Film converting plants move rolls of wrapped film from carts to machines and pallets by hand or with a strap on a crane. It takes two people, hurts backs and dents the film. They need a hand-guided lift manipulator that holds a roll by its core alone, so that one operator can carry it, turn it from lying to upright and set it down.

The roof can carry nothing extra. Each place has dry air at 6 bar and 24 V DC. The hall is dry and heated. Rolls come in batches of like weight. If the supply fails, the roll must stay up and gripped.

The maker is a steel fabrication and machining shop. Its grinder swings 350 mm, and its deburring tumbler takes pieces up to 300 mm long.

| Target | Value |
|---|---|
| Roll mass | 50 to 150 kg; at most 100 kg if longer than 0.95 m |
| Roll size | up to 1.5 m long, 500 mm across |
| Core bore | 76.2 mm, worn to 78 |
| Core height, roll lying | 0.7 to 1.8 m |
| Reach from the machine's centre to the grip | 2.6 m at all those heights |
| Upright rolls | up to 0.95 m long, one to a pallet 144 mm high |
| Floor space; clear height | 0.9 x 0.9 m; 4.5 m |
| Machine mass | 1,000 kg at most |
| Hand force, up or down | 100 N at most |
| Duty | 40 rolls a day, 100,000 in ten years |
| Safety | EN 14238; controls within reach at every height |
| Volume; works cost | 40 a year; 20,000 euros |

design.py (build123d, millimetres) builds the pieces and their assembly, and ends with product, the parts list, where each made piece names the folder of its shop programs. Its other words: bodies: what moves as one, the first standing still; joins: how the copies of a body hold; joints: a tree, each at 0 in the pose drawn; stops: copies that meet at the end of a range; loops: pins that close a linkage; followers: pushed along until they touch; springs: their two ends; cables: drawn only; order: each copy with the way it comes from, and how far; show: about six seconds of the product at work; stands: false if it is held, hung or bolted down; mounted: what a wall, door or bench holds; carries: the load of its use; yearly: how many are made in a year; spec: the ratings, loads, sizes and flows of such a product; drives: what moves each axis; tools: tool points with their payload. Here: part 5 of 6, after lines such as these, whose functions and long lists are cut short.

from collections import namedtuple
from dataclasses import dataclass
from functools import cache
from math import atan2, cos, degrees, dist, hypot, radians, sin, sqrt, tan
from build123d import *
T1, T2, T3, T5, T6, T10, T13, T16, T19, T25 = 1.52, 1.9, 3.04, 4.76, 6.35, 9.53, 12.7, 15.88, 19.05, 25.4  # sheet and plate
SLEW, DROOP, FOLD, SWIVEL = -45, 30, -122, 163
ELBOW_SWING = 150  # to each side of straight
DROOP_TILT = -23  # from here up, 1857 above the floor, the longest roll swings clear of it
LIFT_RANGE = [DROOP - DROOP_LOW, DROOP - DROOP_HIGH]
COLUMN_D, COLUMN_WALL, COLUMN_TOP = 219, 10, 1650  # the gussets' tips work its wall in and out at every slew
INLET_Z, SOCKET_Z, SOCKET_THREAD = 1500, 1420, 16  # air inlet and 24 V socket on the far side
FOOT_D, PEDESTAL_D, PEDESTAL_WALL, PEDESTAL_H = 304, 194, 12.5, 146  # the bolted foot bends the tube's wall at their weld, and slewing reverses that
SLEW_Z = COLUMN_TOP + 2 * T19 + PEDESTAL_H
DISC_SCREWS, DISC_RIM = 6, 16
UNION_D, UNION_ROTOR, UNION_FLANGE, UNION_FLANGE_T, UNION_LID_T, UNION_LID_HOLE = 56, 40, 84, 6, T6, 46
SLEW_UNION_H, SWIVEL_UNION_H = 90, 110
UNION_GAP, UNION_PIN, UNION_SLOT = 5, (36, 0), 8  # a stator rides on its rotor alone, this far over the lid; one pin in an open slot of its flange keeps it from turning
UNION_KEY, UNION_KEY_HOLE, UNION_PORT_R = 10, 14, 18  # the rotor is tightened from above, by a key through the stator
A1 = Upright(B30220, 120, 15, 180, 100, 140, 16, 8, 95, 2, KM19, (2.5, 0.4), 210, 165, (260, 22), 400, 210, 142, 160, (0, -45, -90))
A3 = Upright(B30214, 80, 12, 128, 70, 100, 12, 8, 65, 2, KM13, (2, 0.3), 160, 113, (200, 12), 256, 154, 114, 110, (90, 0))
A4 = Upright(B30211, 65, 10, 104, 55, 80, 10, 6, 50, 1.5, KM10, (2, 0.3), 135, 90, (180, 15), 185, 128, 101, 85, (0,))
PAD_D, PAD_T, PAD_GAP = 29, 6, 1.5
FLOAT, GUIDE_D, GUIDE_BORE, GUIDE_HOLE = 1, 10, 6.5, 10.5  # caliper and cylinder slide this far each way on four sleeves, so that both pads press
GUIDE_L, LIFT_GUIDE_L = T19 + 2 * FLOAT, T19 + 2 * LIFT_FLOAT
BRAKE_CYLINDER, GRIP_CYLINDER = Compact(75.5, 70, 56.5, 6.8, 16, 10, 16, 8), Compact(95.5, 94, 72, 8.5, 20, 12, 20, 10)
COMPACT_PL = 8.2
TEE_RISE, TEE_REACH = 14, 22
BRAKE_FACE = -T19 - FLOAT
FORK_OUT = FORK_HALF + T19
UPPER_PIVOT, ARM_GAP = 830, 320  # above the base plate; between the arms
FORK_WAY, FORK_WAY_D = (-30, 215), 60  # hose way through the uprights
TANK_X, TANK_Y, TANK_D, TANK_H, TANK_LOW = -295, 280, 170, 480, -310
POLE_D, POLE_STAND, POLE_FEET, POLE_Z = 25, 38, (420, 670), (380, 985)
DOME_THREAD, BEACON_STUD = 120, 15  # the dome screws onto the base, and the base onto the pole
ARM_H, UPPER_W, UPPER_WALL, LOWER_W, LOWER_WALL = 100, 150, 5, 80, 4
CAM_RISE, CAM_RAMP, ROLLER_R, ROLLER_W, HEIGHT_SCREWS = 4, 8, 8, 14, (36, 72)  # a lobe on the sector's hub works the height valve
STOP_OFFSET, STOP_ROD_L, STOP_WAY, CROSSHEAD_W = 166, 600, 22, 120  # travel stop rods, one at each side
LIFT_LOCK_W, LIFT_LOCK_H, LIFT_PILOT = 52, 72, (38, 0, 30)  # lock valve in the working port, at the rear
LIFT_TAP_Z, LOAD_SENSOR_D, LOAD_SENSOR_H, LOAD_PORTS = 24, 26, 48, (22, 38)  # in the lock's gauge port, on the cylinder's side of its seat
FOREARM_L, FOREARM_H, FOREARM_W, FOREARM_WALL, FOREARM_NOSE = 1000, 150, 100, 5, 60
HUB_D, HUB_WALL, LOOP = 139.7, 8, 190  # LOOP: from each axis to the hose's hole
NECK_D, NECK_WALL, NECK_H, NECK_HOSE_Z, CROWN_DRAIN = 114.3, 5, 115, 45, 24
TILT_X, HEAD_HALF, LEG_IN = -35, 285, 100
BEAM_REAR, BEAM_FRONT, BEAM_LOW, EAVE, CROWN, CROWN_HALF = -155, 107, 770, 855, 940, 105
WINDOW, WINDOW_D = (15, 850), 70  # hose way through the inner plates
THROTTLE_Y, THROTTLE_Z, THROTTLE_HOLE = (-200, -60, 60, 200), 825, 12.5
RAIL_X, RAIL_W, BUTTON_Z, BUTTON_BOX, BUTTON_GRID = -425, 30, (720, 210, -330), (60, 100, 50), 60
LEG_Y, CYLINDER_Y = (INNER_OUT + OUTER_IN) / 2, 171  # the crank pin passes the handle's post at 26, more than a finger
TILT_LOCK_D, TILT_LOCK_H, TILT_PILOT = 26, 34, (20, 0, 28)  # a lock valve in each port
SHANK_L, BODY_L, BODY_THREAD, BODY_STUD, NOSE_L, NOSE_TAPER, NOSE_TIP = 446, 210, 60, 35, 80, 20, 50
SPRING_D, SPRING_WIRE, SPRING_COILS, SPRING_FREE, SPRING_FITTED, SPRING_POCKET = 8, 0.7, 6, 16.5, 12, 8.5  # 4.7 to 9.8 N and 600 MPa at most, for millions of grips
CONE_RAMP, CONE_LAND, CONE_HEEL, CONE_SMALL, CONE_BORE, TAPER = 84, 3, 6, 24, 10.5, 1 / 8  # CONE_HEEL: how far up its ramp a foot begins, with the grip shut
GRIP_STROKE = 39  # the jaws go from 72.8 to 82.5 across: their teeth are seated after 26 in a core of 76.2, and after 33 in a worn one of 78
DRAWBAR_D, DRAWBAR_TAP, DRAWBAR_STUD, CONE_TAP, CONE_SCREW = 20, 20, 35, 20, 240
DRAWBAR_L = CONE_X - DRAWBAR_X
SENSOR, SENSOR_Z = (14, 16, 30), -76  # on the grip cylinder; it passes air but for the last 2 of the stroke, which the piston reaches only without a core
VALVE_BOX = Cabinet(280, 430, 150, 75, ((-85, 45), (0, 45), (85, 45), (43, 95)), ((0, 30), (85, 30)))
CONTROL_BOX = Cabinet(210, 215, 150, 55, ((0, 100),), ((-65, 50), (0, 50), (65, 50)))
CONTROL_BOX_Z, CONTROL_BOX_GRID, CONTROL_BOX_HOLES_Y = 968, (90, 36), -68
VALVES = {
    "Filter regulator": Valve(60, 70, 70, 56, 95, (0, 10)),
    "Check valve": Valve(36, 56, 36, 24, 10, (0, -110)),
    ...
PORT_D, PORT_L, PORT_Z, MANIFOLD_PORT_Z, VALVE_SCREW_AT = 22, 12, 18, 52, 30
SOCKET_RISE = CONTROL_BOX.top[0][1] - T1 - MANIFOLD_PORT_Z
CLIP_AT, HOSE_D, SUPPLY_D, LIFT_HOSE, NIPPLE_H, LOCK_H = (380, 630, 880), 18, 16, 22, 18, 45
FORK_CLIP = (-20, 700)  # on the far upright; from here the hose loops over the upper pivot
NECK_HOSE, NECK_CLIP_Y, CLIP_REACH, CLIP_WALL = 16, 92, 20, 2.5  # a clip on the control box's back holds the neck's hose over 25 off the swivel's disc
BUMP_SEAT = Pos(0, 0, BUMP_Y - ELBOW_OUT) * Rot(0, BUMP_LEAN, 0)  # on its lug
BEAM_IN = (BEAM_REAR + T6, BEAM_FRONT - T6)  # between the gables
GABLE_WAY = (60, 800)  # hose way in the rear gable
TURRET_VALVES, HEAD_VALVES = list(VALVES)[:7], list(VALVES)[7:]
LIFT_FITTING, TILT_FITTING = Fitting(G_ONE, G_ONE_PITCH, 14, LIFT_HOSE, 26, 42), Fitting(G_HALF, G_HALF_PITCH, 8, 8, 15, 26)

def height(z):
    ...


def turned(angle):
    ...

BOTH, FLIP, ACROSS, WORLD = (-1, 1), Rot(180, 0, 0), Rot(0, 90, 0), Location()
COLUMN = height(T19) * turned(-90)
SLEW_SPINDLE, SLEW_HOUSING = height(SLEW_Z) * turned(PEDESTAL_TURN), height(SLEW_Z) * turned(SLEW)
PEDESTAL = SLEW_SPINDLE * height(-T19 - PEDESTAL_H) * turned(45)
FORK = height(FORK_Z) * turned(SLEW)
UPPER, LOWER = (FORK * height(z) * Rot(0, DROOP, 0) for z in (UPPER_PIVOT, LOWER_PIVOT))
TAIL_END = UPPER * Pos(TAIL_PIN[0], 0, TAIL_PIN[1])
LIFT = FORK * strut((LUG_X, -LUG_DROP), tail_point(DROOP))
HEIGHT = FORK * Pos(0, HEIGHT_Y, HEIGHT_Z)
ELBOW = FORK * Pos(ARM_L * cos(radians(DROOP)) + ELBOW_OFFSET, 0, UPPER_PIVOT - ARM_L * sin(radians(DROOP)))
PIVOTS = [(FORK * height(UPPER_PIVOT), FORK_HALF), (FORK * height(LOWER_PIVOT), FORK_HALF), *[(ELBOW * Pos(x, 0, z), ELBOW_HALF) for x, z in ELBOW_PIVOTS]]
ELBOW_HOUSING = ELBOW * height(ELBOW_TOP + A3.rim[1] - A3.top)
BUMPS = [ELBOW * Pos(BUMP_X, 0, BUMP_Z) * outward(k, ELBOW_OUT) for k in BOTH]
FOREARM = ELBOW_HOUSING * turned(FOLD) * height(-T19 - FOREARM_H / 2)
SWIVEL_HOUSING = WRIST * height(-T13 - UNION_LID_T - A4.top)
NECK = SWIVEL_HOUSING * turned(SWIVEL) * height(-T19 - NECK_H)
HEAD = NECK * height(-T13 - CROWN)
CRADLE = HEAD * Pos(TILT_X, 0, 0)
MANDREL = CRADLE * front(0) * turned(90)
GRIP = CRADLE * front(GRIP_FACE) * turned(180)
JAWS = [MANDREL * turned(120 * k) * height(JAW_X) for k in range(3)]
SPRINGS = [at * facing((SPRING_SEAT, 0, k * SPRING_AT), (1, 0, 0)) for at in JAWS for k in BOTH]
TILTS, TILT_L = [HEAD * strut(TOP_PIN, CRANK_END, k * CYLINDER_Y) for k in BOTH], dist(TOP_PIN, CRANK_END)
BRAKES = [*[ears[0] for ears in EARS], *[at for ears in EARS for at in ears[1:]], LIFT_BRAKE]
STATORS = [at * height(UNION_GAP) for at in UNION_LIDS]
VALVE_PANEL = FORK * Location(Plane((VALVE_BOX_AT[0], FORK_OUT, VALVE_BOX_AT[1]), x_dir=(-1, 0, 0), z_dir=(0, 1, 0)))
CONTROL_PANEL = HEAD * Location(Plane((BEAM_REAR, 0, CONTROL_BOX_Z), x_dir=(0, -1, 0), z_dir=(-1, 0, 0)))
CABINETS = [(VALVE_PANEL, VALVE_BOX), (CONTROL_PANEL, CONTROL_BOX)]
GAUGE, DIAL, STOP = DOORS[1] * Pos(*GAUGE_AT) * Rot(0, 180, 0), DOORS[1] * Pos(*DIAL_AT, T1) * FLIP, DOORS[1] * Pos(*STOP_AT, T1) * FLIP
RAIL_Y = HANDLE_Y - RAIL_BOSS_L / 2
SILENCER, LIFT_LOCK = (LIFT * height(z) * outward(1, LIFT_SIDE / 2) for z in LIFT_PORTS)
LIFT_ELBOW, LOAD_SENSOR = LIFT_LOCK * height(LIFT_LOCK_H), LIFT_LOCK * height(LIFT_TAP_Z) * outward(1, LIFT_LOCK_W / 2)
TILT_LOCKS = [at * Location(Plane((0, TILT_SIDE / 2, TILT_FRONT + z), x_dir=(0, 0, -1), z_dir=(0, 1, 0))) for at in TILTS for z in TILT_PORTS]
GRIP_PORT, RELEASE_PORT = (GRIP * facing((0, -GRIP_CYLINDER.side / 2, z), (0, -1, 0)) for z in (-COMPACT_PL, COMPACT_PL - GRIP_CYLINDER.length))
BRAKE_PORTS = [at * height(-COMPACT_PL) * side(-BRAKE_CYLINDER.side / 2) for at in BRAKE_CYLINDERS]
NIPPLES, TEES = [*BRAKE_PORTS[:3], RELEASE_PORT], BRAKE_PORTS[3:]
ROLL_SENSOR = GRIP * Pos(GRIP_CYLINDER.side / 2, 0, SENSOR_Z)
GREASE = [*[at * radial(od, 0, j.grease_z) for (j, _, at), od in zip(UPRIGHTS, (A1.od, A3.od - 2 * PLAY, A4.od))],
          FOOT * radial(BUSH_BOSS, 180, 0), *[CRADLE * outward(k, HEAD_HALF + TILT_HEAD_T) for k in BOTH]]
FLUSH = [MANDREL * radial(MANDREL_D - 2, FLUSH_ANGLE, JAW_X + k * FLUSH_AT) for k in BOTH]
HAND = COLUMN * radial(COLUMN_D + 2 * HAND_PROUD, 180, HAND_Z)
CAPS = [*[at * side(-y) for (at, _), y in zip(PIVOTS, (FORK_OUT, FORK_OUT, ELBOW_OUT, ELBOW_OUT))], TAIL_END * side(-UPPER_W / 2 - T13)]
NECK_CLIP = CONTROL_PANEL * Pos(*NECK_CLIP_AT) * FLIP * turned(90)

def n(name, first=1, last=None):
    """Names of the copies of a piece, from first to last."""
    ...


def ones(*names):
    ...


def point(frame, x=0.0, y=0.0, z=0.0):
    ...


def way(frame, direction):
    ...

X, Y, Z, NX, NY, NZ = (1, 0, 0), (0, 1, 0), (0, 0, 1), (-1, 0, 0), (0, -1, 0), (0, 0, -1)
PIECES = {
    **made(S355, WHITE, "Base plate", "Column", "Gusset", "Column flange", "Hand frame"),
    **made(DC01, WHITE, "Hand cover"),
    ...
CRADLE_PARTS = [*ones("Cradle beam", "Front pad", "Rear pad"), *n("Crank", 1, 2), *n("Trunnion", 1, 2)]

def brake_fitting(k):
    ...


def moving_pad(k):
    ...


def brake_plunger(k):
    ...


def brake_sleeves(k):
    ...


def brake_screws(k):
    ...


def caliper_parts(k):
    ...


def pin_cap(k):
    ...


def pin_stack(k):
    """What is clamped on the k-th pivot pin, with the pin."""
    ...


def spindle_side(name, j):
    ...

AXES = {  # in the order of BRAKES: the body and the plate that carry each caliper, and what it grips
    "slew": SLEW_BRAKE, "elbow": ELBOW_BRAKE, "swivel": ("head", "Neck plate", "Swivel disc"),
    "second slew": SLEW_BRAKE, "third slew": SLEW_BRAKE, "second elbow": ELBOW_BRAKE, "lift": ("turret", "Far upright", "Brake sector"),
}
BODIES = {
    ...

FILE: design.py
    "head": [*ones("Crown", "Front gable", "Rear gable", "Neck plate", "Neck tube", "Neck foot", "Neck grommet", "Swivel union rotor", "Control box", "Control box door", "Gauge", "Load regulator", "Panel nut", *HEAD_VALVES),
             *spindle_side("Swivel", A4), *n("Control box screw", 1, 4), *n("Door screw", 5, 11), *n("Corner cap", 5, 8), *n("Corner screw", 5, 8), *n("Box grommet", 7, 10), *n("Valve screw", 15, 20), *ones("Stop button", "Stop button head", "Neck clip", "Neck clip screw"), *n("Top pin screw", 1, 6),
             *[c for name in ("Roof", "Outer plate", "Inner plate", "Leg front", "Cover back", "Post", "Post plug", "Nut plate", "Handle", "Cross bar", "Handle tab", "Button rail", "Tilt pin", "Top pin", "Top cap", "Top cap screw",
                              "Top boss", "Inner boss", "Sight plug", "Button box") for c in n(name, 1, 2)],
             *[c for name in ("Throttle", "Throttle nut", "Cover side", "Post screw", "Tab screw", "Stop box", "Stop mushroom") for c in n(name, 1, 4)],
             *n("Rail screw", 1, 6), *n("Rail boss", 1, 6), *n("Window grommet", 1, 2), "Gable grommet-1",
             *n("Neck screw", 1, 8), *n("Cover screw", 1, 16), *n("Grease nipple", 5, 6), *n("Button screw", 1, 12), *n("Tilt pin screw", 1, 8)],
    "cradle": [*CRADLE_PARTS, *n("Bush", 1, 2), *n("Crank bush", 1, 2), *ones("Grip cylinder", "Mandrel flange", "Stop pad", "Shank", "Jaw body", "Nose"), *n("Grip screw", 1, 4),
               *n("Mandrel screw", 1, 6), *n("Jaw sleeve", 1, 2), *n("Jaw spring", 1, 6), *n("Set screw", 1, 2), *n("Flush nipple", 1, 2), "Air nipple-4", *ones("Grip lock", "Roll sensor")],
    **{f"tilt barrel {k}": [f"Tilt cylinder-{k}", f"Rear eye-{k}", *n("Eye screw", 4 * k - 3, 4 * k), *n("Tilt lock", 2 * k - 1, 2 * k)] for k in (1, 2)},
    **{f"tilt rod {k}": [f"Tilt rod-{k}", f"Jam nut-{k}", f"Fork end-{k}"] for k in (1, 2)},
    **{f"crank pin {k}": [f"Crank pin-{k}", *n("Crank circlip", 2 * k - 1, 2 * k)] for k in (1, 2)},
    "drawbar": [*ones("Drawbar", "Grip rod", "Drawbar stud", "Cone screw"), *n("Cone", 1, 2)],
    **{f"jaw {k}": [f"Jaw-{k}"] for k in (1, 2, 3)},
    **{f"{axis} caliper": caliper_parts(k) for k, axis in enumerate(AXES, 1)},
    **{f"{axis} plunger": [brake_plunger(k), f"Brake rod-{k}", moving_pad(k)] for k, axis in enumerate(AXES, 1)},
}


def joined(how, one, *others):
    return [[one if "-" in one else f"{one}-1", other if "-" in other else f"{other}-1", how] for other in others]


# All welds are MAG fillets (throat 8 at the slew housing's ear, 6 round the hand frame), but for the sheet covers and the handles, which are TIG.
# The elbow's top deck is welded round the front ends of both cheeks too: the gap there is the root gap of a full butt weld
# Screws are class 8.8; they and the drawbar's stud go in with medium thread locker, which is listed as no join
JOINS = [
    *joined("weld", "Column", "Base plate", "Column flange", "Hand frame", *n("Gusset", 1, 4)), *joined("weld", "Base plate", *n("Gusset", 1, 4)),
    *joined("weld", "Pedestal tube", "Pedestal foot", "Pedestal top"),
    *joined("weld", "Fork base", "Near upright", "Far upright", "Fork web"), *joined("weld", "Fork web", "Near upright", "Far upright"),
    *joined("weld", "Slew housing", "Slew ear"), *joined("weld", "Lug boss", *n("Cylinder lug", 1, 2)), *joined("weld", "Tank bracket", "Far upright"),
    *joined("weld", "Upper arm", "Rear boss", "Front boss", *n("Tail cheek", 1, 2)), *joined("weld", "Rear boss", *n("Tail cheek", 1, 2)),
    *joined("weld", "Lower arm", "Rear boss-2", "Front boss-2"), *joined("weld", "Brake sector", "Rear boss-2"),
    *[j for deck in ("Elbow top", "Elbow bottom") for j in joined("weld", deck, "Elbow side", *n("Elbow web", 1, 2), *n("Elbow cheek", 1, 2))],
    *[j for k in range(1, 5) for j in joined("weld", pin_stack(k)[1], *n("Centring ring", 2 * k - 1, 2 * k))],
    *joined("weld", "Forearm", "Hub", "Forearm cap", "Wrist pad"), *joined("weld", "Hub", "Hub plate"), *joined("weld", "Wrist tube", "Wrist pad", "Wrist flange"),
    *joined("weld", "Neck tube", "Neck plate", "Neck foot"),
    *[j for g in ("Front gable", "Rear gable") for j in joined("weld", g, "Crown", *n("Inner plate", 1, 2), *n("Outer plate", 1, 2), *n("Roof", 1, 2))],
    *joined("weld", "Crown", *n("Inner plate", 1, 2)),
    *[j for k in (1, 2) for one, other in (("Outer plate", "Top boss"), ("Inner plate", "Inner boss"), ("Elbow cheek", "Buffer lug"), ("Post", "Nut plate")) for j in joined("weld", f"{one}-{k}", f"{other}-{k}")],
    *joined("weld", "Cradle beam", "Front pad", "Rear pad", *n("Crank", 1, 2)), *joined("weld", "Shank", "Mandrel flange"),
    *[j for k in (1, 2) for j in (
        *joined("weld", f"Leg front-{k}", f"Inner plate-{k}", f"Outer plate-{k}"), *joined("weld", f"Cover back-{k}", *n("Cover side", 2 * k - 1, 2 * k)),
        *joined("weld", f"Handle-{k}", f"Handle tab-{k}", f"Post-{k}", f"Cross bar-{k}", *n("Rail boss", 3 * k - 2, 3 * k - 1)), *joined("weld", f"Cross bar-{k}", f"Post-{k}", f"Rail boss-{3 * k}"), *joined("press", f"Post-{k}", f"Post plug-{k}"),
        *joined("weld", f"Crank-{k}", f"Trunnion-{k}"), *joined("press", f"Crank-{k}", f"Crank bush-{k}"), *joined("press", f"Trunnion-{k}", f"Bush-{k}"))],
    *joined("press", "Column flange", *n("Dowel", 1, 2)), *joined("press", "Slew housing", *n("Dowel", 3, 4)), *joined("press", "Lug boss", *n("Foot bush", 1, 2)),
    *[j for name in ("Slew", "Elbow", "Swivel") for j in (*joined("press", f"{name} housing", f"{name} seal", *n(f"{name} bearing cup", 1, 2)), *joined("press", f"{name} spindle", f"{name} bearing cone"))],
    *[j for k, boss in enumerate(("Rear boss-1", "Rear boss-2", "Front boss-1", "Front boss-2"), 1) for j in joined("press", boss, *n("Pivot outer ring", 2 * k - 1, 2 * k))],
    *[j for k in range(1, len(BRAKES) + 1) for j in (*joined("glue", f"Caliper-{k}", f"Brake pad-{k}"), *joined("glue", brake_plunger(k), moving_pad(k)))],
    *[j for k in (1, 2) for j in (*joined("glue", f"Stop guide-{k}", f"Lift buffer-{k}", f"Lift buffer-{k + 2}"), *joined("snap", f"Outer plate-{k}", f"Sight plug-{k}"))],
    *joined("glue", "Mandrel flange", "Stop pad"), *joined("glue", "Slew lid", "Dust ring-1"), *joined("glue", "Swivel lid", "Dust ring-2"),
    *joined("snap", "Valve box", *n("Box grommet", 1, 6)), *joined("snap", "Control box", *n("Box grommet", 7, 10)),
    *joined("snap", "Pedestal tube", "Pedestal grommet"), *joined("snap", "Near upright", "Fork grommet-1"), *joined("snap", "Far upright", "Fork grommet-2"),
    *joined("snap", "Rear gable", "Gable grommet"), *[j for k in (1, 2) for j in joined("snap", f"Inner plate-{k}", f"Window grommet-{k}")],
    *joined("snap", "Elbow lid", "Lid grommet"), *joined("snap", "Neck tube", "Neck grommet"), *joined("snap", "Forearm", *n("Forearm grommet", 1, 3)),
    *joined("snap", "Foot pin", *n("Foot circlip", 1, 2)), *[j for k in (1, 2) for j in joined("snap", f"Crank pin-{k}", *n("Crank circlip", 2 * k - 1, 2 * k))],
]


def joint(name, kind, base, moves, frame, axis, span=None, **more):
    return {"name": name, "type": kind, "on": base, "moves": moves, "at": point(frame), "axis": way(frame, axis), **({"range": span} if span else {}), **more}


JOINTS = [
    joint("slew", "hinge", "column", "turret", SLEW_HOUSING, Z),
    joint("lift", "hinge", "turret", "upper arm", UPPER, NY, LIFT_RANGE),
    joint("level", "hinge", "upper arm", "elbow head", PIVOTS[2][0], Y),
    joint("lower arm", "hinge", "turret", "lower arm", LOWER, NY),
    joint("lift foot", "hinge", "turret", "lift barrel", LIFT, X),
    joint("foot pin", "hinge", "lift barrel", "foot pin", LIFT, X),
    joint("lift stroke", "slide", "lift barrel", "lift rod", LIFT, NZ),
    joint("elbow", "hinge", "elbow head", "forearm", ELBOW_HOUSING, Z, [-ELBOW_SWING - FOLD, ELBOW_SWING - FOLD]),
    joint("swivel", "hinge", "forearm", "head", SWIVEL_HOUSING, Z),
    joint("tilt", "hinge", "head", "cradle", CRADLE, Y, [0, 90], after={"lift": DROOP - DROOP_TILT}),  # the height valve passes "tilt down" only from there up
    joint("height valve", "slide", "turret", "height roller", HEIGHT, Z, [0, CAM_RISE]),
    *[j for k, at in enumerate(TILTS, 1) for j in (joint(f"tilt top {k}", "hinge", "head", f"tilt barrel {k}", at, X), joint(f"tilt stroke {k}", "slide", f"tilt barrel {k}", f"tilt rod {k}", at, NZ))],
    *[joint(f"crank pin {k}", "hinge", f"tilt rod {k}", f"crank pin {k}", at * height(TILT_L), X) for k, at in enumerate(TILTS, 1)],
    joint("grip", "slide", "cradle", "drawbar", GRIP, NZ, [0, GRIP_STROKE]),
    *[joint(f"jaw {k}", "slide", "cradle", f"jaw {k}", at, X, [0, GRIP_STROKE * TAPER]) for k, at in enumerate(JAWS, 1)],
    *[joint(f"{axis} float", "slide", base, f"{axis} caliper", at, Z, [0, PAD_GAP if axis == "lift" else FLOAT], holds_by="load") for (axis, (base, _, _)), at in zip(AXES.items(), BRAKES)],
    *[joint(f"{axis} brake", "slide", f"{axis} caliper", f"{axis} plunger", at, Z, [0, PAD_GAP]) for axis, at in zip(AXES, BRAKES)],
]


# ---------------------------------------------------------------- order of assembly
def put(copies, frame=WORLD, direction=Z, travel=60):
    return {"put": [c if "-" in c or c[0] == "@" else f"{c}-1" for c in ([copies] if isinstance(copies, str) else copies)], "from": way(frame, direction), "travel": travel}


def steer(copies, frame, *moves):
    return {"put": copies, "path": [way(frame, move) for move in moves]}


def group(name, *steps):
    return {"group": name, "steps": list(steps)}


def upright_steps(name, j, at, k):
    """Disc and seal are slipped over the spindle, and the lower cone is pressed on by its inner ring. The disc's screws then draw the seal into the housing."""
    return [put(f"{name} bearing cup-1", at, NZ, 80), put(f"{name} bearing cup-2", at, Z, 110), put(f"Grease nipple-{k}", GREASE[k - 1], Z, 10),
            group(f"{name.lower()} spindle", put(f"{name} spindle"), *[put(f"{name} {piece}", at, Z, j.top) for piece in ("disc", "seal", "bearing cone")]),
            put(f"@{name.lower()} spindle", at, NZ, j.top), put(n("Disc screw", DISC_SCREWS * (k - 1) + 1, DISC_SCREWS * k), at, NZ, 20),
            put(f"{name} bearing cone-2", at, Z, 110), put(f"{name} tab washer", at, Z, 70), put(f"{name} nut", at, Z, 70)]


def brake_steps(k):
    at, longer = BRAKES[k - 1], LIFT_GUIDE_L - GUIDE_L if k == len(BRAKES) else 0
    return [group(f"caliper {k}", put(f"Caliper-{k}"), put(f"Brake pad-{k}", at, NZ, 45)), put(f"@caliper {k}", at, X, 60), put(brake_sleeves(k), at, NZ, 25 + longer),
            group(f"brake cylinder {k}", put([f"Brake cylinder-{k}", f"Brake rod-{k}"]), put(brake_plunger(k), at, Z, 20), put(moving_pad(k), at, Z, 10), put(brake_fitting(k), BRAKE_PORTS[k - 1], Z, 10)),
            steer([f"@brake cylinder {k}"], at, (0, 0, -42.5 - longer), (120, 0, 0)), put(brake_screws(k), at, NZ, 105 + longer)]


def bearing_steps(k):
    near, far = [put([f"Pivot outer ring-{c}", f"Pivot inner ring-{c}"], FORK, direction, 35) for c, direction in ((2 * k - 1, NY), (2 * k, Y))]
    tube = group(f"distance tube {k}", put(pin_stack(k)[1]), put(f"Centring ring-{2 * k - 1}", FORK, NY, 20), put(f"Centring ring-{2 * k}", FORK, Y, 20))
    return [near, tube, put(f"@distance tube {k}", FORK, Y, 2 * PIVOTS[k - 1][1]), far]


def cap_steps(k):
    return [put(f"Pin cap-{k}", FORK, NY, 15), put(pin_cap(k)[1:], FORK, NY, 30)]


def pin_steps(k):
    pin, _, near, far = pin_stack(k)[:4]
    return [put(near, FORK, NY, 30), put(far, FORK, Y, 30), put(pin, FORK, NY, 2 * PIVOTS[k - 1][1] + 50), *cap_steps(k),
            put(f"Pin washer-{k}", FORK, Y, 15), put(f"Pin bolt-{k + len(CAPS)}", FORK, Y, 30)]


def clip_steps(name, first, frame):
    return [put(f"{name}-{first}", frame, Z, 10), put(f"{name}-{first + 1}", frame, NZ, 10)]


def cabinet_steps(name, k, valves, screws, grommets, *more):
    at, box = CABINETS[k]
    top = grommets + len(box.top)
    return group(name.lower(), put(name), put(list(valves), at, Z, box.d), put(n("Valve screw", screws, screws + 2 * len(valves) - 1), at, NZ, 15),
                 put(n("Box grommet", grommets, top - 1), at, Y, 10), put(n("Box grommet", top, top + len(box.bottom) - 1), at, NY, 10), *more)


def door_steps(k):
    at = CABINETS[k][0]
    return [put(n("Door screw", 4 * k + 1, 4 * k + 2), at, NX, 12), put(n("Door screw", 4 * k + 3, 4 * k + 4), at, X, 12),
            put(n("Corner cap", 4 * k + 1, 4 * k + 4), at, Z, 45), put(n("Corner screw", 4 * k + 1, 4 * k + 4), at, Z, 25)]


def tilt_cylinder_steps(k):
    at, out = TILTS[k - 1], (NY, Y)[k - 1]
    return [
        group(f"tilt cylinder {k}", put([f"Tilt cylinder-{k}", f"Tilt rod-{k}"]), put(f"Rear eye-{k}", at, NZ, 10), put(n("Eye screw", 4 * k - 3, 4 * k), at, NZ, 35),
              put(f"Jam nut-{k}", at, Z, 45), put(f"Fork end-{k}", at, Z, 35), put(n("Tilt lock", 2 * k - 1, 2 * k), at, Y, 12)),
        steer([f"@tilt cylinder {k}"], HEAD, (0, 0, -90), (-300, 0, 0)), put(f"Top pin-{k}", HEAD, out, 200), put(f"Top cap-{k}", HEAD, out, 15),
        put([f"Top cap screw-{k}", *n("Top pin screw", 3 * k - 2, 3 * k)], HEAD, out, 25),
    ]


def leg_steps(k):
    at, out, inward = TILTS[k - 1], (NY, Y)[k - 1], (Y, NY)[k - 1]
    return [
        put(f"Tilt pin-{k}", HEAD, out, 70), put(n("Tilt pin screw", 4 * k - 3, 4 * k), HEAD, out, 25), put([f"Grease nipple-{k + 4}", f"Sight plug-{k}"], HEAD, out, 20),
        put(f"Crank pin-{k}", HEAD, out, 50), *clip_steps("Crank circlip", 2 * k - 1, at * ACROSS),
        group(f"cover {k}", put(f"Cover back-{k}"), put(f"Cover side-{2 * k - 1}", HEAD, out, 10), put(f"Cover side-{2 * k}", HEAD, inward, 10)),
        put(f"@cover {k}", HEAD, NX, 300), put(n("Cover screw", 4 * k - 3, 4 * k), HEAD, out, 15), put(n("Cover screw", 4 * k + 5, 4 * k + 8), HEAD, inward, 15),
        group(f"handle {k}", put(f"Post-{k}"), put(f"Nut plate-{k}", travel=80), put(f"Cross bar-{k}", HEAD, NX, 20), put(f"Handle-{k}", HEAD, NX, 20), put(f"Handle tab-{k}", HEAD, X, 20), put(n("Rail boss", 3 * k - 2, 3 * k), HEAD, out, 40),
              put(f"Post plug-{k}", HEAD, NZ, 20), put(f"Button rail-{k}", HEAD, inward, 20), put(n("Rail screw", 3 * k - 2, 3 * k), HEAD, inward, 20),
              put([f"Button box-{k}", *n("Stop box", 2 * k - 1, 2 * k)], HEAD, out, 40), put(n("Stop mushroom", 2 * k - 1, 2 * k), HEAD, out, 30), put(n("Button screw", 6 * k - 5, 6 * k), HEAD, inward, 20)),
        put(f"@handle {k}", HEAD, NX, 200), put(n("Post screw", 2 * k - 1, 2 * k), HEAD, out, 35), steer(n("Tab screw", 2 * k - 1, 2 * k), HEAD, (-15, 0, 0), (0, 150 * out[1], 0)),
    ]


ORDER = [
    put("Base plate"), put("Column"), put(n("Gusset", 1, 4), travel=500), put("Column flange"), put("Hand frame", HAND), put(n("Dowel", 1, 2), travel=20), put(["Air inlet", "Supply socket"], WORLD, Y, 20),
    put(n("Anchor stud", 1, 8)), put(n("Anchor washer", 1, 8)), put(n("Anchor nut", 1, 8)),
    group("turret",
          put("Slew housing"), put("Slew ear", FORK, NX), put(n("Dowel", 3, 4), travel=20),
          group("fork", put("Fork base"), put("Near upright"), put("Far upright"), put("Fork web", FORK, NX, 30), put("Tank bracket", FORK, NX),
                put("Fork grommet-1", FORK, NY, 25), put("Fork grommet-2", FORK, Y, 25), put(["Hose clip-4"], FORK, Y, 10), put(["Clip screw-4"], FORK, Y, 12)),
          put("@fork", travel=20), put(n("Slew flange screw", 1, 8), WORLD, NZ, 50),
          group("lug", put("Lug boss"), put("Cylinder lug-1", FORK, NY), put("Cylinder lug-2", FORK, Y), put("Foot bush-1", FORK, NY), put("Foot bush-2", FORK, Y), put("Grease nipple-4", FORK, NX, 30)),
          put("@lug", FORK, NX), put(n("Lug bolt", 1, 4), FORK, NY, 75), put(n("Lug nut", 1, 4), FORK, Y, 25), *upright_steps("Slew", A1, SLEW_HOUSING, 1),
          group("pedestal", put("Pedestal foot"), put("Pedestal tube"), put("Pedestal top")), put("@pedestal", WORLD, NZ, 20), put(n("Slew spindle screw", 1, 8), WORLD, NZ, 210), put("Pedestal grommet", PEDESTAL, NX, 20),
          put("Slew lid"), put(n("Lid screw", 1, 4), travel=20), put("Dust ring-1", travel=10), put(["Slew union rotor", "Slew union stator"]), put("Torque pin-1", travel=110),
          *brake_steps(1), *brake_steps(4), *brake_steps(5)),
    put("@turret", travel=30), *[steer(n("Flange bolt", 3 * k + 1, 3 * k + 3), turned(45 + 90 * k), (0, 0, 38), (200, 0, 0)) for k in range(4)],
    put("Hand cover", HAND, Z, 30), put(n("Hand cover screw", 1, 4), HAND, Z, 15),
    group("lower arm", put("Lower arm"), put("Rear boss-2", LOWER, NX), put("Front boss-2", LOWER, X), put("Brake sector", LOWER, Y),
          *bearing_steps(2), *bearing_steps(4)),
    put("@lower arm", FORK, X, 300), *pin_steps(2), *brake_steps(7), put(["Height valve", "Height roller"], travel=30), put(n("Height screw", 1, 2), FORK, Y, 35),
    group("upper arm", put("Upper arm"), put("Rear boss", UPPER, NX), put("Front boss", UPPER, X), put("Tail cheek-1", UPPER, NY, 100), put("Tail cheek-2", UPPER, Y, 100),
          *bearing_steps(1), *bearing_steps(3), put(n("Hose clip", 1, 3), UPPER, Y, 10), put(n("Clip screw", 1, 3), UPPER, Y, 12)),
    put("@upper arm", travel=200), *pin_steps(1),
    put("Reservoir", FORK, Y), put(n("Tank screw", 1, 4), FORK, NY, 25),
    cabinet_steps("Valve box", 0, TURRET_VALVES, 1, 1), put("@valve box", FORK, Y), put(n("Valve box screw", 1, 4), FORK, Y, 210), put("Valve box door", FORK, Y, 30), *door_steps(0),
    group("lift cylinder", put(["Lift cylinder caps", "Lift cylinder barrel", "Lift cylinder rod"]), put(["Silencer", "Lift lock"], LIFT, Y, 20), put("Lift elbow", LIFT, Y, 20), put("Load sensor", LOAD_SENSOR, Z, 10),
          put("Stop guide-1", LIFT, NX, 100), put("Stop guide-2", LIFT, X, 100), put(n("Guide bolt", 1, 4), LIFT, Z, 45), put(n("Lift buffer", 1, 2), LIFT, NZ, 30), put(n("Lift buffer", 3, 4), LIFT, Z, 30),
          put("Crosshead", LIFT, Z, 90), put("Rod nut", LIFT, Z, 65), put("Rod eye", LIFT, Z, 50),
          put(n("Stop collar", 3, 4), LIFT, Y), put(n("Stop nut", 3, 4), LIFT, Y), put(n("Stop nut", 5, 6), LIFT, Y), put(n("Stop rod", 1, 2), LIFT, Z, STOP_ROD_L),
          put(n("Stop nut", 7, 8), LIFT, Z, 25), put(n("Stop collar", 1, 2), LIFT, NZ, 50), put(n("Stop nut", 1, 2), LIFT, NZ, 35)),
    put("@lift cylinder", LIFT, Y, 400), put("Foot pin", FORK, NY, 220), *clip_steps("Foot circlip", 1, LIFT * ACROSS),
    put(n("Tail spacer", 1, 2), UPPER, Z, 90), put("Tail pin", FORK, NY, 200), *cap_steps(5),
    put("Beacon pole", FORK, NY), put(n("Pole screw", 1, 4), FORK, NY, 20), put("Beacon base", travel=20), put("Beacon dome", travel=20),
    group("elbow head", put("Elbow bottom"), put([*n("Elbow web", 1, 2), "Elbow side"]), put("Elbow top"), put("Elbow cheek-1", FORK, NY, 20), put("Elbow cheek-2", FORK, Y, 20),
          *[step for k, at in enumerate(BUMPS, 1) for step in (put(f"Buffer lug-{k}", at, Z, 20), put(f"Elbow buffer-{k}", at * BUMP_SEAT, Z, 15))],
          put("Elbow housing", travel=230), put(n("Cartridge screw", 1, 8), travel=30), *upright_steps("Elbow", A3, ELBOW_HOUSING, 2),
          put("Elbow lid"), put(n("Lid screw", 5, 8), travel=20), put("Lid grommet", travel=12)),
    put("@elbow head", FORK, X, 150), *pin_steps(3), *pin_steps(4),
    group("forearm", put("Forearm"), put("Hub", FOREARM, NX), put("Hub plate"), put("Forearm cap", FOREARM, X), put("Wrist pad", WORLD, NZ), put("Wrist tube", WORLD, NZ), put("Wrist flange", WORLD, NZ),
          put("Forearm grommet-1", WORLD, NZ, 12), put(n("Forearm grommet", 2, 3), travel=12)),
    put("@forearm", WORLD, NZ, 30), put(n("Elbow spindle screw", 1, 8), WORLD, NZ, 200), *brake_steps(2), *brake_steps(6),
    group("swivel", put("Swivel housing"), *upright_steps("Swivel", A4, SWIVEL_HOUSING, 3),
          group("neck", put("Neck foot"), put("Neck tube"), put("Neck plate"), put("Neck grommet", NECK, NX, 20)), put("@neck", WORLD, NZ, 20), put(n("Swivel spindle screw", 1, 6), WORLD, NZ, 170),
          put("Swivel lid"), put("Dust ring-2", travel=10), put(["Swivel union rotor", "Swivel union stator"], travel=35), put("Torque pin-2", travel=130), *brake_steps(3)),
    put("@swivel", WORLD, NZ, 130), put(n("Wrist screw", 1, 6), travel=35),
    group("portal", put("Crown"), put(n("Inner plate", 1, 2), WORLD, NZ, 20), put(n("Inner boss", 1, 2), HEAD, NX, 100), put("Rear gable", HEAD, NX, 20), put("Front gable", HEAD, X, 20),
          put("Outer plate-1", HEAD, NY, 30), put("Outer plate-2", HEAD, Y, 30), put(n("Top boss", 1, 2), travel=150), put(n("Leg front", 1, 2), WORLD, NZ, 700), put(n("Roof", 1, 2)),
          put("Window grommet-1", HEAD, Y, 12), put("Window grommet-2", HEAD, NY, 12), put("Gable grommet", HEAD, NX, 12), put(n("Throttle", 1, 4), HEAD, NX, 25), put(n("Throttle nut", 1, 4), HEAD, X, 20)),
    put("@portal", WORLD, NZ, 30), put(n("Neck screw", 1, 8), WORLD, NZ, 35), *tilt_cylinder_steps(1), *tilt_cylinder_steps(2),
    group("cradle", put("Cradle beam"), put("Crank-1", HEAD, NY), put("Crank-2", HEAD, Y), put("Trunnion-1", HEAD, NY), put("Trunnion-2", HEAD, Y), put("Front pad", HEAD, X), put("Rear pad", HEAD, NX),
          put("Bush-1", HEAD, NY), put("Bush-2", HEAD, Y), put(n("Crank bush", 1, 2), HEAD, Y, 25),
          group("grip", put(["Grip cylinder", "Grip rod", "Roll sensor"]), put("Drawbar stud", HEAD, X, 20), put("Drawbar", HEAD, X, 20), put(["Grip lock", "Air nipple-4"], travel=10)),
          put("@grip", HEAD, NX, DRAWBAR_L + 40), put(n("Grip screw", 1, 4), HEAD, NX, 115),
          group("mandrel", put("Jaw body"), put(n("Flush nipple", 1, 2), FLUSH[0], Z, 12), put("Cone-2", HEAD, X, 150), put("Cone-1", HEAD, NX, 150),
                *[put(f"Jaw-{k}", at, X, 30) for k, at in enumerate(JAWS, 1)], *[put(n("Jaw spring", 2 * k - 1, 2 * k), at, X, 15) for k, at in enumerate(JAWS, 1)],
                put("Jaw sleeve-1", HEAD, NX, 70), put("Jaw sleeve-2", HEAD, X, 70),
                group("shank", put("Shank"), put("Mandrel flange", HEAD, NX, 20), put("Stop pad", HEAD, X, SHANK_L)), put("@shank", HEAD, NX, 650)),
          put("@mandrel", HEAD, X, DRAWBAR_L), put(n("Mandrel screw", 1, 6), HEAD, X, 40), put("Cone screw", HEAD, X, CONE_SCREW + 40), put("Nose", HEAD, X, 40), put(n("Set screw", 1, 2), MANDREL, X, 10)),
    put("@cradle", WORLD, NZ, 150), *leg_steps(1), *leg_steps(2),
    cabinet_steps("Control box", 1, HEAD_VALVES, 15, 7, put("Neck clip", NECK_CLIP, Z, 10), put("Neck clip screw", NECK_CLIP, Z, 12)),
    put("@control box", HEAD, NX), put(n("Control box screw", 1, 4), HEAD, NX, 190),
    group("control door", put("Control box door"), put("Gauge", GAUGE, Z, 50), put(n("Door screw", 9, 11), GAUGE, Z, 12), put("Load regulator", DIAL, NZ, 45), put("Panel nut", DIAL, Z, 40),
          put("Stop button", STOP, NZ, 30), put("Stop button head", STOP, Z, 30)),
    put("@control door", HEAD, NX, 70), *door_steps(1),
]


# ---------------------------------------------------------------- hoses and cables
def hose(d, *runs):
    """runs: (body, frame, stations); a station is a place, and the way that the hose runs there."""
    through = [[body, point(frame, *at), way(frame, tuple(Vector(heading).normalized()))] for body, frame, *stations in runs for at, heading in stations]
    return {"d": d, "finish": "black rubber", "through": through}


def port(name, end, dx=0.0, dz=0.0):
    """The mouth of a valve's upper (1) or lower (-1) port, in its box."""
    v = VALVES[name]
    return v.at[0] + dx, v.at[1] + end * (v.h / 2 + PORT_L), T1 + PORT_Z + dz

def face_port(name, end, dx, dz=0.0):
    """A branch port beside that one, flush with the valve's face."""
    x, y, z = port(name, end, dx, dz)
    return x, y - end * PORT_L, z


def bonnet(name):
    v = VALVES[name]
    return *v.at, T1 + v.d + v.reach


def flank(name, end, y, z=PORT_Z):
    """A branch port in a valve's left (-1) or right (1) side."""
    v = VALVES[name]
    return v.at[0] + end * v.w / 2, y, T1 + z


def gland(box, end, k, dx=0.0, dz=0.0):
    """In the k-th grommet of a box's top (1) or bottom (-1)."""
    x, z = (box.top if end > 0 else box.bottom)[k]
    return x + dx, end * box.h / 2, z + dz


def fork_way(y, dx, dz):
    return FORK_WAY[0] + dx, y, FORK_WAY[1] + dz


def nipple(body, at, rise=NIPPLE_H):
    return body, at, ((0, 0, rise), NZ)


def tee(body, at, end, heading=X):
    return body, at, ((end * TEE_REACH, 0, TEE_RISE), heading)


def socket_of(end, dx=0.0):
    """The mouth of the manifold's upper (1) or lower (-1) port."""
    return port("Manifold", end, dx, MANIFOLD_PORT_Z - PORT_Z + SOCKET_RISE * (end > 0))


def load_port(k, heading):
    return "lift barrel", LOAD_SENSOR, ((LOAD_SENSOR_D / 2 + 1, 0, LOAD_PORTS[k]), heading)


def elbow_mouth(body, at, f=TILT_FITTING):
    return body, at, ((f.reach, 0, f.rise), NX)


ROTOR_Z, STATOR_Z = SLEW_Z + A1.tip - 5 - T19, UNION_LID_T + UNION_GAP + SLEW_UNION_H  # above the base plate and the fork's
TANK_PORT_Z, THROTTLE_X = TANK_LOW - PORT_L, BEAM_IN[1] - 28
ARM_HOSE = (UPPER_W / 2 + HOSE_D / 2 + CLIP_WALL, -CLIP_REACH)
FORK_HOSE = (FORK_CLIP[0] - CLIP_REACH, FORK_OUT + HOSE_D / 2 + CLIP_WALL)
NECK_RISER = -NECK_HOSE / 2 - CLIP_WALL  # behind the control box's back
BRAKE_VALVE = [face_port("Selector", 1, 17, dz) for dz in (-10, 10)]
BUTTON_Y = RAIL_Y + BUTTON_BOX[2] - 8
MANIFOLD_FRONT = T1 + VALVES["Manifold"].d


def neck_loop():
    """A quarter circle up into the clip, and a half circle over the control box's top into its grommet."""
    _, top, depth = gland(CONTROL_BOX, 1, 0)
    r, foot = (depth - NECK_RISER) / 2, NECK_CLIP_Y - 7.5
    rise = foot - (CROWN + T13 + NECK_HOSE_Z - CONTROL_BOX_Z)
    arcs = [(foot, NECK_RISER - rise, rise, -1, (90, 45, 0)), (top, NECK_RISER + r, r, 1, (180, 135, 90, 45, 0))]
    return [((0, y + k * radius * sin(radians(a)), z + radius * cos(radians(a))), (0, -k * cos(radians(a)), sin(radians(a)))) for y, z, radius, k, angles in arcs for a in angles]


def tilt_hoses(k):
    """Tilt valve to the two throttles of one leg, and on to the locks in its cylinder's ports; each throttle's feed opens the other side's lock."""
    s, barrel = BOTH[k], f"tilt barrel {k + 1}"
    inner, outer, way_y, way_z = s * THROTTLE_Y[2], s * THROTTLE_Y[3], *GABLE_WAY
    feeds = [[("head", CONTROL_PANEL, (port("Tilt valve", -1, 4 * s, dz), NY), (gland(CONTROL_BOX, -1, 0, 4 * s, dz), NY)), ("head", HEAD, ((BEAM_REAR, way_y - 4 * s, way_z - dz), X))] for dz in (-4, 4)]
    return [
        hose(6, *feeds[0], ("head", HEAD, ((-40, (way_y + inner) / 2, 880), (1, (s - 1) / 3, 0)), ((THROTTLE_X, inner, THROTTLE_Z + 11), X))),
        hose(6, *feeds[1], ("head", HEAD, ((-45, 30 + 10 * s, 850), (1, (s - 1) / 3, 0.3)), ((WINDOW[0] - 10, s * LEG_IN, WINDOW[1] + 12), (0.2, s, 0)), ((20, s * 165, 845), (0.4, s, -0.25)), ((THROTTLE_X, outer, THROTTLE_Z + 11), X))),
        hose(8, ("head", HEAD, ((THROTTLE_X, outer, THROTTLE_Z - 11), NX)), elbow_mouth(barrel, TILT_LOCKS[2 * k + 1])),
        hose(8, ("head", HEAD, ((THROTTLE_X, inner, THROTTLE_Z - 11), NX), ((WINDOW[0] + 5, s * LEG_IN, WINDOW[1] - 20), (-0.2, s, 0)), ((0, s * (CYLINDER_Y - 30), BEAM_LOW - 30), NZ), ((-12, s * (CYLINDER_Y - 28), 560), NZ)), elbow_mouth(barrel, TILT_LOCKS[2 * k])),
        hose(4, ("head", HEAD, ((THROTTLE_X, inner, THROTTLE_Z), NX), ((WINDOW[0] + 18, s * LEG_IN, WINDOW[1] - 8), (-0.1, s, 0))), (barrel, TILT_LOCKS[2 * k + 1], (TILT_PILOT, NX))),
        hose(4, ("head", HEAD, ((THROTTLE_X, outer, THROTTLE_Z), NX), ((5, s * (CYLINDER_Y + 36), BEAM_LOW - 10), NZ), ((-8, s * (CYLINDER_Y + 28), 560), NZ)), (barrel, TILT_LOCKS[2 * k], (TILT_PILOT, NX))),
    ]


def grip_hose(d, start, dx, dz, end):
    """From the control box to the cradle. It hangs in an S between the legs, which the tilt draws out."""
    y = gland(CONTROL_BOX, -1, 2, dx)[0]
    return hose(d, ("head", CONTROL_PANEL, start, (gland(CONTROL_BOX, -1, 2, dx, dz), NY)),
                ("head", HEAD, ((-240 - 2 * dz, -y, 640), NZ), ((-20 - 3 * dz, 20 - y, 440), (0.15, 0, -1))), end)


def button_hoses(s):
    """One multi-tube of seven 3 mm cores to the three boxes of a handle: supply, four signals, and the stop loop out and back."""
    w, h, _ = BUTTON_BOX
    return [
        hose(11, ("head", CONTROL_PANEL, (socket_of(-1, -5.8 * s), NY), (gland(CONTROL_BOX, -1, 1, -5.8 * s), NY)),
             ("head", HEAD, ((-270, s * 110, 780), (-0.6, s, -0.1)), ((RAIL_X + w / 2, s * BUTTON_Y, BUTTON_Z[0] + h / 4), NX))),
        *[hose(11, ("head", HEAD, ((RAIL_X, s * BUTTON_Y, upper - h / 2), NZ), ((RAIL_X, s * BUTTON_Y, lower + h / 2), NZ))) for upper, lower in zip(BUTTON_Z, BUTTON_Z[1:])],
    ]


# Supply rails and what hangs on them. There is no motor, encoder or board: the control is pneumatic.
# Dry air, 6 bar (7 at most), 200 normal litres a cycle: slide valve G1/2 on the column, 16 mm tube, slew union, filter regulator, check valve, reservoir.
#   Lift cylinder, 2.9 bar empty and 4.2 with the rated roll: relay, 22 mm hose, lock valve in the cylinder's port. The relay's pilot is the higher of the empty regulator and
#     the load pilot. The load regulator's stop is sealed at 4.3 bar, 160 kg. The lock shuts when the brakes are set, and by itself if the hose bursts; its flow limiter
#     and the exhaust throttle are set for 0.5 m/s at the head. The bleed valve vents the cylinder from behind the relay's block, at 0.1 m/s of the head.
#     The load sensor, fed from the lock's pilot, is sealed 0.1 bar over the empty pressure and passes only while the cylinder itself is under that: a hanging roll of 40 kg adds 0.35.
#   Seven calipers, spring-applied, on 6 mm tubes. The selector's brake valve frees the lift's and the slew's (through the union's second way) and opens the lock; the brake pilot frees the others.
#   Head: 18 mm multi-tube along the arms (10 x 8 supply; 4 mm cores for load pilot, brake pilot, set down, landed and tilt permit), swivel union, 16 mm multi-tube, manifold.
#     The tilt permit is supply air that the height valve passes with the arm high.
#   Tilt cylinders: 10 mm feed, tilt valve, four throttles, 8 mm tubes, and a lock in each port that holds the roll if a tube pulls out. Grip cylinder: grip valve, 6 mm tubes, a lock likewise.
#   Each of the three heights on the handles is a whole station. Left box: brakes free / set, and load / second hand. Right box: grip / release, and tilt up / down.
#     No selector gives "empty": the balance goes back to it only when the roll has landed.
#   The manifold's logic:
#     both hands = two-hand module (second hand, up OR down OR release); it lasts only while they are held
#     tilt up = both hands AND up; tilt down = both hands AND down AND tilt permit; set down = both hands AND release
#     brake pilot = memory, set by free, reset by set OR NOT stop loop
#     roll = threshold valve (the grip's release side has vented, so the piston stands) through the roll sensor (short of its end, so a core stopped it, of any size to 79)
#     load pilot = the load regulator's pressure, through a YES that a memory works: fed by roll, set by load AND roll, reset by landed
#     the grip valve is thrown in by grip, and out by landed alone
#   The selector's logic (a NOT passes one signal while the other is off):
#     pilot sound = threshold valve (load pilot over 3.1 bar); empty = memory, set by landed, reset by pilot sound
#     run = brake pilot AND (empty OR pilot sound); brake valve = run OR set down; the relay's block is open with run, NOT set down
#     bleed valve = set down, NOT landed; landed = YES after 0.5 s on the timer of set down AND load sensor
#     relay's pilot = shuttle (empty regulator, load pilot); the load pilot comes in by the one-way restrictor, which keeps it until the lock has shut, and a NOT that landed vents
#   So release first lowers the roll until it stands, then vents the cylinder to the empty pressure, and only then opens the jaws: 0.1 bar is left at most, 130 N m against
#     the caliper's 184. If the load pilot or the roll sensor fails under a roll, the lock shuts on the loaded pressure, and set down still works.
#   Five stop buttons in one loop (control box, and the middle and lowest box of each handle) vent the stations' air and the brake pilot: the brakes and all locks close, the grip stays.
#     At every height of the lift one of them is between 0.6 and 1.75 m above the floor.
# 24 V DC from the plant, fused there at 2 A: M12 socket on the column, two-core 5 mm cable, slip ring of the slew union, pressure switch, beacon (0.13 A, lit on low air).
CABLES = [
    hose(SUPPLY_D, ("column", COLUMN, ((14 - COLUMN_D / 2, 0, INLET_Z), X), ((-4, 0, INLET_Z + 100), Z), ((-4, 0, ROTOR_Z), Z))),
    hose(5, ("column", COLUMN, ((12 - COLUMN_D / 2, 0, SOCKET_Z), X), ((7.5, -4, INLET_Z + 30), Z), ((7.5, -4, ROTOR_Z), Z))),
    hose(6, ("column", COLUMN, ((7.5, 4, ROTOR_Z), NZ), ((7.5, 4, SLEW_Z - 2 * T19), NZ)), ("column", PEDESTAL, ((-PEDESTAL_D / 2, 0, PEDESTAL_H / 2), NX)),
         tee("third slew caliper", TEES[1], -1)),
    hose(6, tee("third slew caliper", TEES[1], 1), tee("second slew caliper", TEES[0], -1)),
    hose(6, tee("second slew caliper", TEES[0], 1), ("column", BRAKES[0], ((88, -30, BRAKE_FACE - COMPACT_PL), Y)), nipple("slew caliper", NIPPLES[0])),
    hose(SUPPLY_D, ("turret", FORK, ((-5, UNION_PORT_R, STATOR_Z), Z), (fork_way(120, 0, 0), Y), (fork_way(FORK_OUT - 5, 0, -8), (0, 1, -0.2))),
         ("turret", VALVE_PANEL, (gland(VALVE_BOX, 1, 1, 0, -3.5), NY), (port("Filter regulator", 1), NY))),
    hose(6, ("turret", FORK, ((UNION_PORT_R, 0, STATOR_Z), Z), (fork_way(FORK_OUT, 18, 8), Y)), ("turret", VALVE_PANEL, (gland(VALVE_BOX, 1, 1, -4, 7.5), NY), (port("Selector", 1, 17, -10), NY), (BRAKE_VALVE[0], NY))),
    hose(5, ("turret", FORK, ((-UNION_PORT_R, -5, STATOR_Z), Z), (fork_way(FORK_OUT, -19, 0), Y)),
         ("turret", VALVE_PANEL, (gland(VALVE_BOX, 1, 3, -4), NY), ((40, 60, 66), NY), (port("Pressure switch", 1, -4), NY))),
    hose(5, ("turret", VALVE_PANEL, (port("Pressure switch", 1, 4), Y), ((46, 60, 66), Y), (gland(VALVE_BOX, 1, 3, 4), Y)),
         ("turret", FORK, (fork_way(FORK_OUT, -10, 19), NY), (fork_way(-FORK_OUT, 10, 15), NY), ((0, -FORK_OUT - POLE_STAND, POLE_Z[0]), Z), ((0, -FORK_OUT - POLE_STAND, POLE_Z[1] + BEACON_STUD), Z))),
    hose(SUPPLY_D, ("turret", VALVE_PANEL, (port("Filter regulator", -1), NY), (port("Check valve", 1), NY))),
    hose(SUPPLY_D, ("turret", VALVE_PANEL, (port("Check valve", -1), NY), (gland(VALVE_BOX, -1, 0), NY)),
         ("turret", FORK, ((-165, 250, TANK_PORT_Z - 80), NX), ((TANK_X - 9, TANK_Y, TANK_PORT_Z), Z))),
    hose(SUPPLY_D, ("turret", FORK, ((TANK_X + 9, TANK_Y, TANK_PORT_Z), NZ), ((-200, 245, TANK_PORT_Z - 60), (1, -0.4, 0))), ("turret", VALVE_PANEL, (gland(VALVE_BOX, -1, 1), Y), (port("Relay", -1), Y))),
    hose(LIFT_HOSE, ("turret", VALVE_PANEL, (port("Relay", 1), Y), (gland(VALVE_BOX, 1, 2), Y)), ("turret", FORK, ((-200, 262, 320), (-0.8, 0.1, 0.5))),
         ("lift barrel", LIFT, ((255, 90, 630), Y)), elbow_mouth("lift barrel", LIFT_ELBOW, LIFT_FITTING)),
    hose(4, ("turret", VALVE_PANEL, (flank("Check valve", 1, -120), X), (flank("Pressure switch", -1, -120), X))),
    hose(6, ("turret", VALVE_PANEL, (flank("Check valve", -1, -120), NX), (flank("Empty regulator", 1, -120), NX))),
    hose(6, ("turret", VALVE_PANEL, (port("Empty regulator", 1), Y), (port("Selector", -1), Y))),
    hose(10, ("turret", VALVE_PANEL, (flank("Check valve", -1, -95, 27), NX), ((-49, -81.5, T1 + 27), (-1, 1, 0)), (face_port("Selector", -1, 23, 9), Y))),
    *[hose(4, ("turret", VALVE_PANEL, (flank("Selector", 1, 56, z), X), ((-8, 75, z + 25), X), ((30, 54, z + 9), (0.5, -1, -0.5)), (flank("Relay", -1, 36, z), X))) for z in (24, 30)],
    hose(8, ("turret", VALVE_PANEL, (face_port("Relay", -1, 25), NY), (port("Bleed valve", 1), NY))),
    hose(4, ("turret", VALVE_PANEL, (flank("Selector", 1, -38, 28), X), ((0, -54, 48), (1, -0.4, 0.3)), ((85, -98, 72), (1, -0.5, 0)), (bonnet("Bleed valve"), NZ))),
    hose(4, ("lift barrel", LIFT_LOCK, ((LIFT_PILOT[0] - 5, 7, LIFT_PILOT[2]), Y)), load_port(0, NX)),
    hose(4, load_port(1, X), ("lift barrel", LIFT, ((200, 60, 560), (0.2, -1, -0.2))), ("turret", FORK, ((-140, 240, 330), (0.6, 0.3, -1))),
         ("turret", VALVE_PANEL, (gland(VALVE_BOX, 1, 3, 0, 7), NY), ((-10, 125, 98), (-0.7, -0.7, -0.2)), ((-56.5, 76, T1 + VALVES["Selector"].d), NZ))),
    hose(6, ("turret", VALVE_PANEL, (BRAKE_VALVE[1], Y), (port("Selector", 1, 17, 10), Y), (gland(VALVE_BOX, 1, 1, 4, 7.5), Y)), ("turret", FORK, ((-36, 236, 235), Z)), tee("lift caliper", TEES[3], 1, NX)),
    hose(6, tee("lift caliper", TEES[3], -1, NX), ("turret", FORK, ((-140, 215, 440), NX)), ("lift barrel", LIFT, ((212, 60, 675), Y)), ("lift barrel", LIFT_LOCK, (LIFT_PILOT, NX))),
    *[hose(4, ("turret", FORK, ((FORK_HOSE[0] - HOSE_D / 2, FORK_HOSE[1], FORK_CLIP[1] - dz), NX), ((-92, 172, FORK_CLIP[1] - dz - 15), (0, -1, -0.3))), ("turret", HEIGHT, ((-15, 12, 90 - dz), X))) for dz in (14, 24)],
    hose(HOSE_D, ("turret", VALVE_PANEL, (port("Selector", 1), Y), (gland(VALVE_BOX, 1, 0), Y)),
         ("turret", FORK, ((62, 222, 380), Z), ((*FORK_HOSE, FORK_CLIP[1] - 30), Z), ((*FORK_HOSE, FORK_CLIP[1] + 10), Z), ((-52, 210, UPPER_PIVOT), Z)),
         ("upper arm", UPPER, ((20, 200, 95), (1, -0.25, 0.3)), *[((x, *ARM_HOSE), X) for x in CLIP_AT], ((1060, 128, -28), (1, 0.2, 0))),
         ("elbow head", ELBOW, ((-290, 132, 5), (1, -0.1, 0.45)), ((-170, 92, 92), (1, -0.7, 0.55)), ((-62, 20, 120), (1, -0.35, 0))), ("elbow head", ELBOW_HOUSING, ((0, 0, A3.top + T5), NZ)),
         ("forearm", FOREARM, ((0, 0, 0), NZ), ((110, 0, -135), X), ((LOOP, 0, -FOREARM_H / 2), (0.25, 0, 1)), ((290, 0, 15), X), ((710, 0, -15), X),
          ((FOREARM_L - LOOP, 0, FOREARM_H / 2), (0.1, 0, 1)), ((FOREARM_L - LOOP / 2, 0, 165), X), ((FOREARM_L, 0, FOREARM_H / 2), NZ)), ("forearm", STATORS[1], ((-UNION_PORT_R, 0, SWIVEL_UNION_H), NZ))),
    hose(6, ("forearm", FOREARM, ((-12, 0, 10), NZ), ((-75, 30, -120), (-1, 0.6, 0)), ((-155, 75, -10), Z)), tee("second elbow caliper", TEES[2], -1)),
    hose(6, tee("second elbow caliper", TEES[2], 1), nipple("elbow caliper", NIPPLES[1])),
    hose(NECK_HOSE, ("head", NECK, ((0, 3.5, NECK_H + T19 + A4.tip - 5), NZ), ((0, 3.5, NECK_H - 13), NZ), ((-16.7, 3.5, NECK_HOSE_Z + 16.7), (-1, 0, -1)), ((-NECK_D / 2, 3.5, NECK_HOSE_Z), NX)),
         ("head", CONTROL_PANEL, *neck_loop(), (socket_of(1), NY))),
    hose(6, ("head", NECK, ((0, -8, NECK_H + T19 + A4.tip - 5), NZ), ((0, -8, NECK_H - 15), NZ), ((-NECK_D / 2, -8, NECK_HOSE_Z), NX), ((-85, -45, 50), NY), ((10, -85, 85), (1, 0, 0.3)), ((95, -55, 105), (1, 0.6, 0))), nipple("swivel caliper", NIPPLES[2])),
    *[hose(d, ("head", CONTROL_PANEL, (flank("Manifold", s, y, z), (s, 0, 0)), (flank(name, -s, y, z), (s, 0, 0))))
      for s, name, feed in zip(BOTH, ("Tilt valve", "Grip valve"), (10, 6)) for d, y, z in ((feed, 15, 12), (4, 5, 28), (4, 25, 28))],
    *[hose(4, ("head", CONTROL_PANEL, ((-28.5, 25 + dy, MANIFOLD_FRONT), Z)), ("head", DIAL, ((12, dy, -60), Z))) for dy in (-5, 5)],
    hose(4, ("head", DIAL, ((-25, 0, -45), NX)), ("head", GAUGE, ((-22, 0, -62), (0.85, 0, -0.5)), ((0, 0, -45), Z))),
    hose(4, ("head", CONTROL_PANEL, (flank("Grip valve", -1, 45), NX), (flank("Manifold", 1, 45), NX))),
    *[hose(4, ("head", CONTROL_PANEL, *[((28.5 * s, -45, MANIFOLD_FRONT + z), Z) for z in (0, 24)]), ("head", STOP, ((-9 * s, -10, -45), Z))) for s in BOTH],
    *tilt_hoses(0), *tilt_hoses(1), *button_hoses(-1), *button_hoses(1),
    *[grip_hose(6, (port("Grip valve", -1, 4 * s, -3), NY), 4 * s, -3, nipple("cradle", at, rise)) for s, at, rise in ((1, GRIP_PORT, LOCK_H), (-1, RELEASE_PORT, NIPPLE_H))],
    *[grip_hose(4, (flank("Manifold", 1, 3 * s - 15, 56), X), 3 * s, 5, ("cradle", ROLL_SENSOR, ((SENSOR[0] / 2, -SENSOR[1] / 2, 6 * s), Y))) for s in BOTH],
    hose(4, ("cradle", GRIP, ((0, -GRIP_CYLINDER.side / 2 - NIPPLE_H + 4, -COMPACT_PL - 6.4), NZ), ((0, -GRIP_CYLINDER.side / 2 - NIPPLE_H + 4, COMPACT_PL - GRIP_CYLINDER.length + 6), NZ))),
]

# A lying roll is taken with its core 620 or more above the floor, from a cart or a raised pallet: lower, the handles would near the floor.
# A roll up to 1,090 long is stood on a pallet or taken from one; a longer one is carried level, since the column is too low to draw the mandrel out of it.
PAYLOAD_KG = 150  # with its middle at the jaws; 100 for a roll 1,700 long; 40 at least, for the load sensor
ROLL_NEWTONS = round(9.81 * PAYLOAD_KG)
LIFT_NM, TILT_NM, GRIP_NEWTONS = 6100, 1340, 2820  # the least over each range, at 6 bar

product = {
    "name": "Pneumatic roll-handling manipulator",
    "yearly": 40,
    "pieces": PIECES,
    "bodies": BODIES,
    "joins": JOINS,
    "joints": JOINTS,
    "loops": [
        {"between": ["lower arm", "elbow head"], "at": point(PIVOTS[3][0]), "axis": way(FORK, Y)},
        {"between": ["lift rod", "upper arm"], "at": point(TAIL_END), "axis": way(FORK, Y)},
        *[{"between": [f"crank pin {k}", "cradle"], "at": point(at, z=TILT_L), "axis": way(HEAD, Y)} for k, at in enumerate(TILTS, 1)],
    ],
    "stops": [
        *[{"joint": "lift", "at": end, "between": [f"Stop collar-{k}", f"Lift buffer-{k}"]} for k, end in zip((1, 3), LIFT_RANGE)],
        *[{"joint": "elbow", "at": s * ELBOW_SWING - FOLD, "between": ["Forearm-1", f"Elbow buffer-{k}"]} for k, s in enumerate(BOTH, 1)],
        *[{"joint": f"{axis} float", "at": 0, "between": [f"Brake pad-{k}", f"{disc}-1"]} for k, (axis, (_, _, disc)) in enumerate(AXES.items(), 1)],
        *[{"joint": f"{axis} float", "at": FLOAT, "between": [f"Brake cylinder-{k}", f"{plate}-1"]} for k, (axis, (_, plate, _)) in enumerate(AXES.items(), 1) if axis != "lift"],
        {"joint": "lift float", "at": PAD_GAP, "between": [moving_pad(len(BRAKES)), "Brake sector-1"]},  # the rest of its float is for where the sector stands
    ],
    "followers": [*[{"joint": f"jaw {k}", "between": [f"Jaw-{k}", "Cone-1"], "toward": -1} for k in (1, 2, 3)],
                  {"joint": "height valve", "between": ["Height roller-1", "Brake sector-1"], "toward": -1}],
    "springs": [{"copy": f"Jaw spring-{k + 1}", "from": ["cradle", point(at, z=SPRING_FITTED)], "to": [f"jaw {k // 2 + 1}", point(at)]} for k, at in enumerate(SPRINGS)],
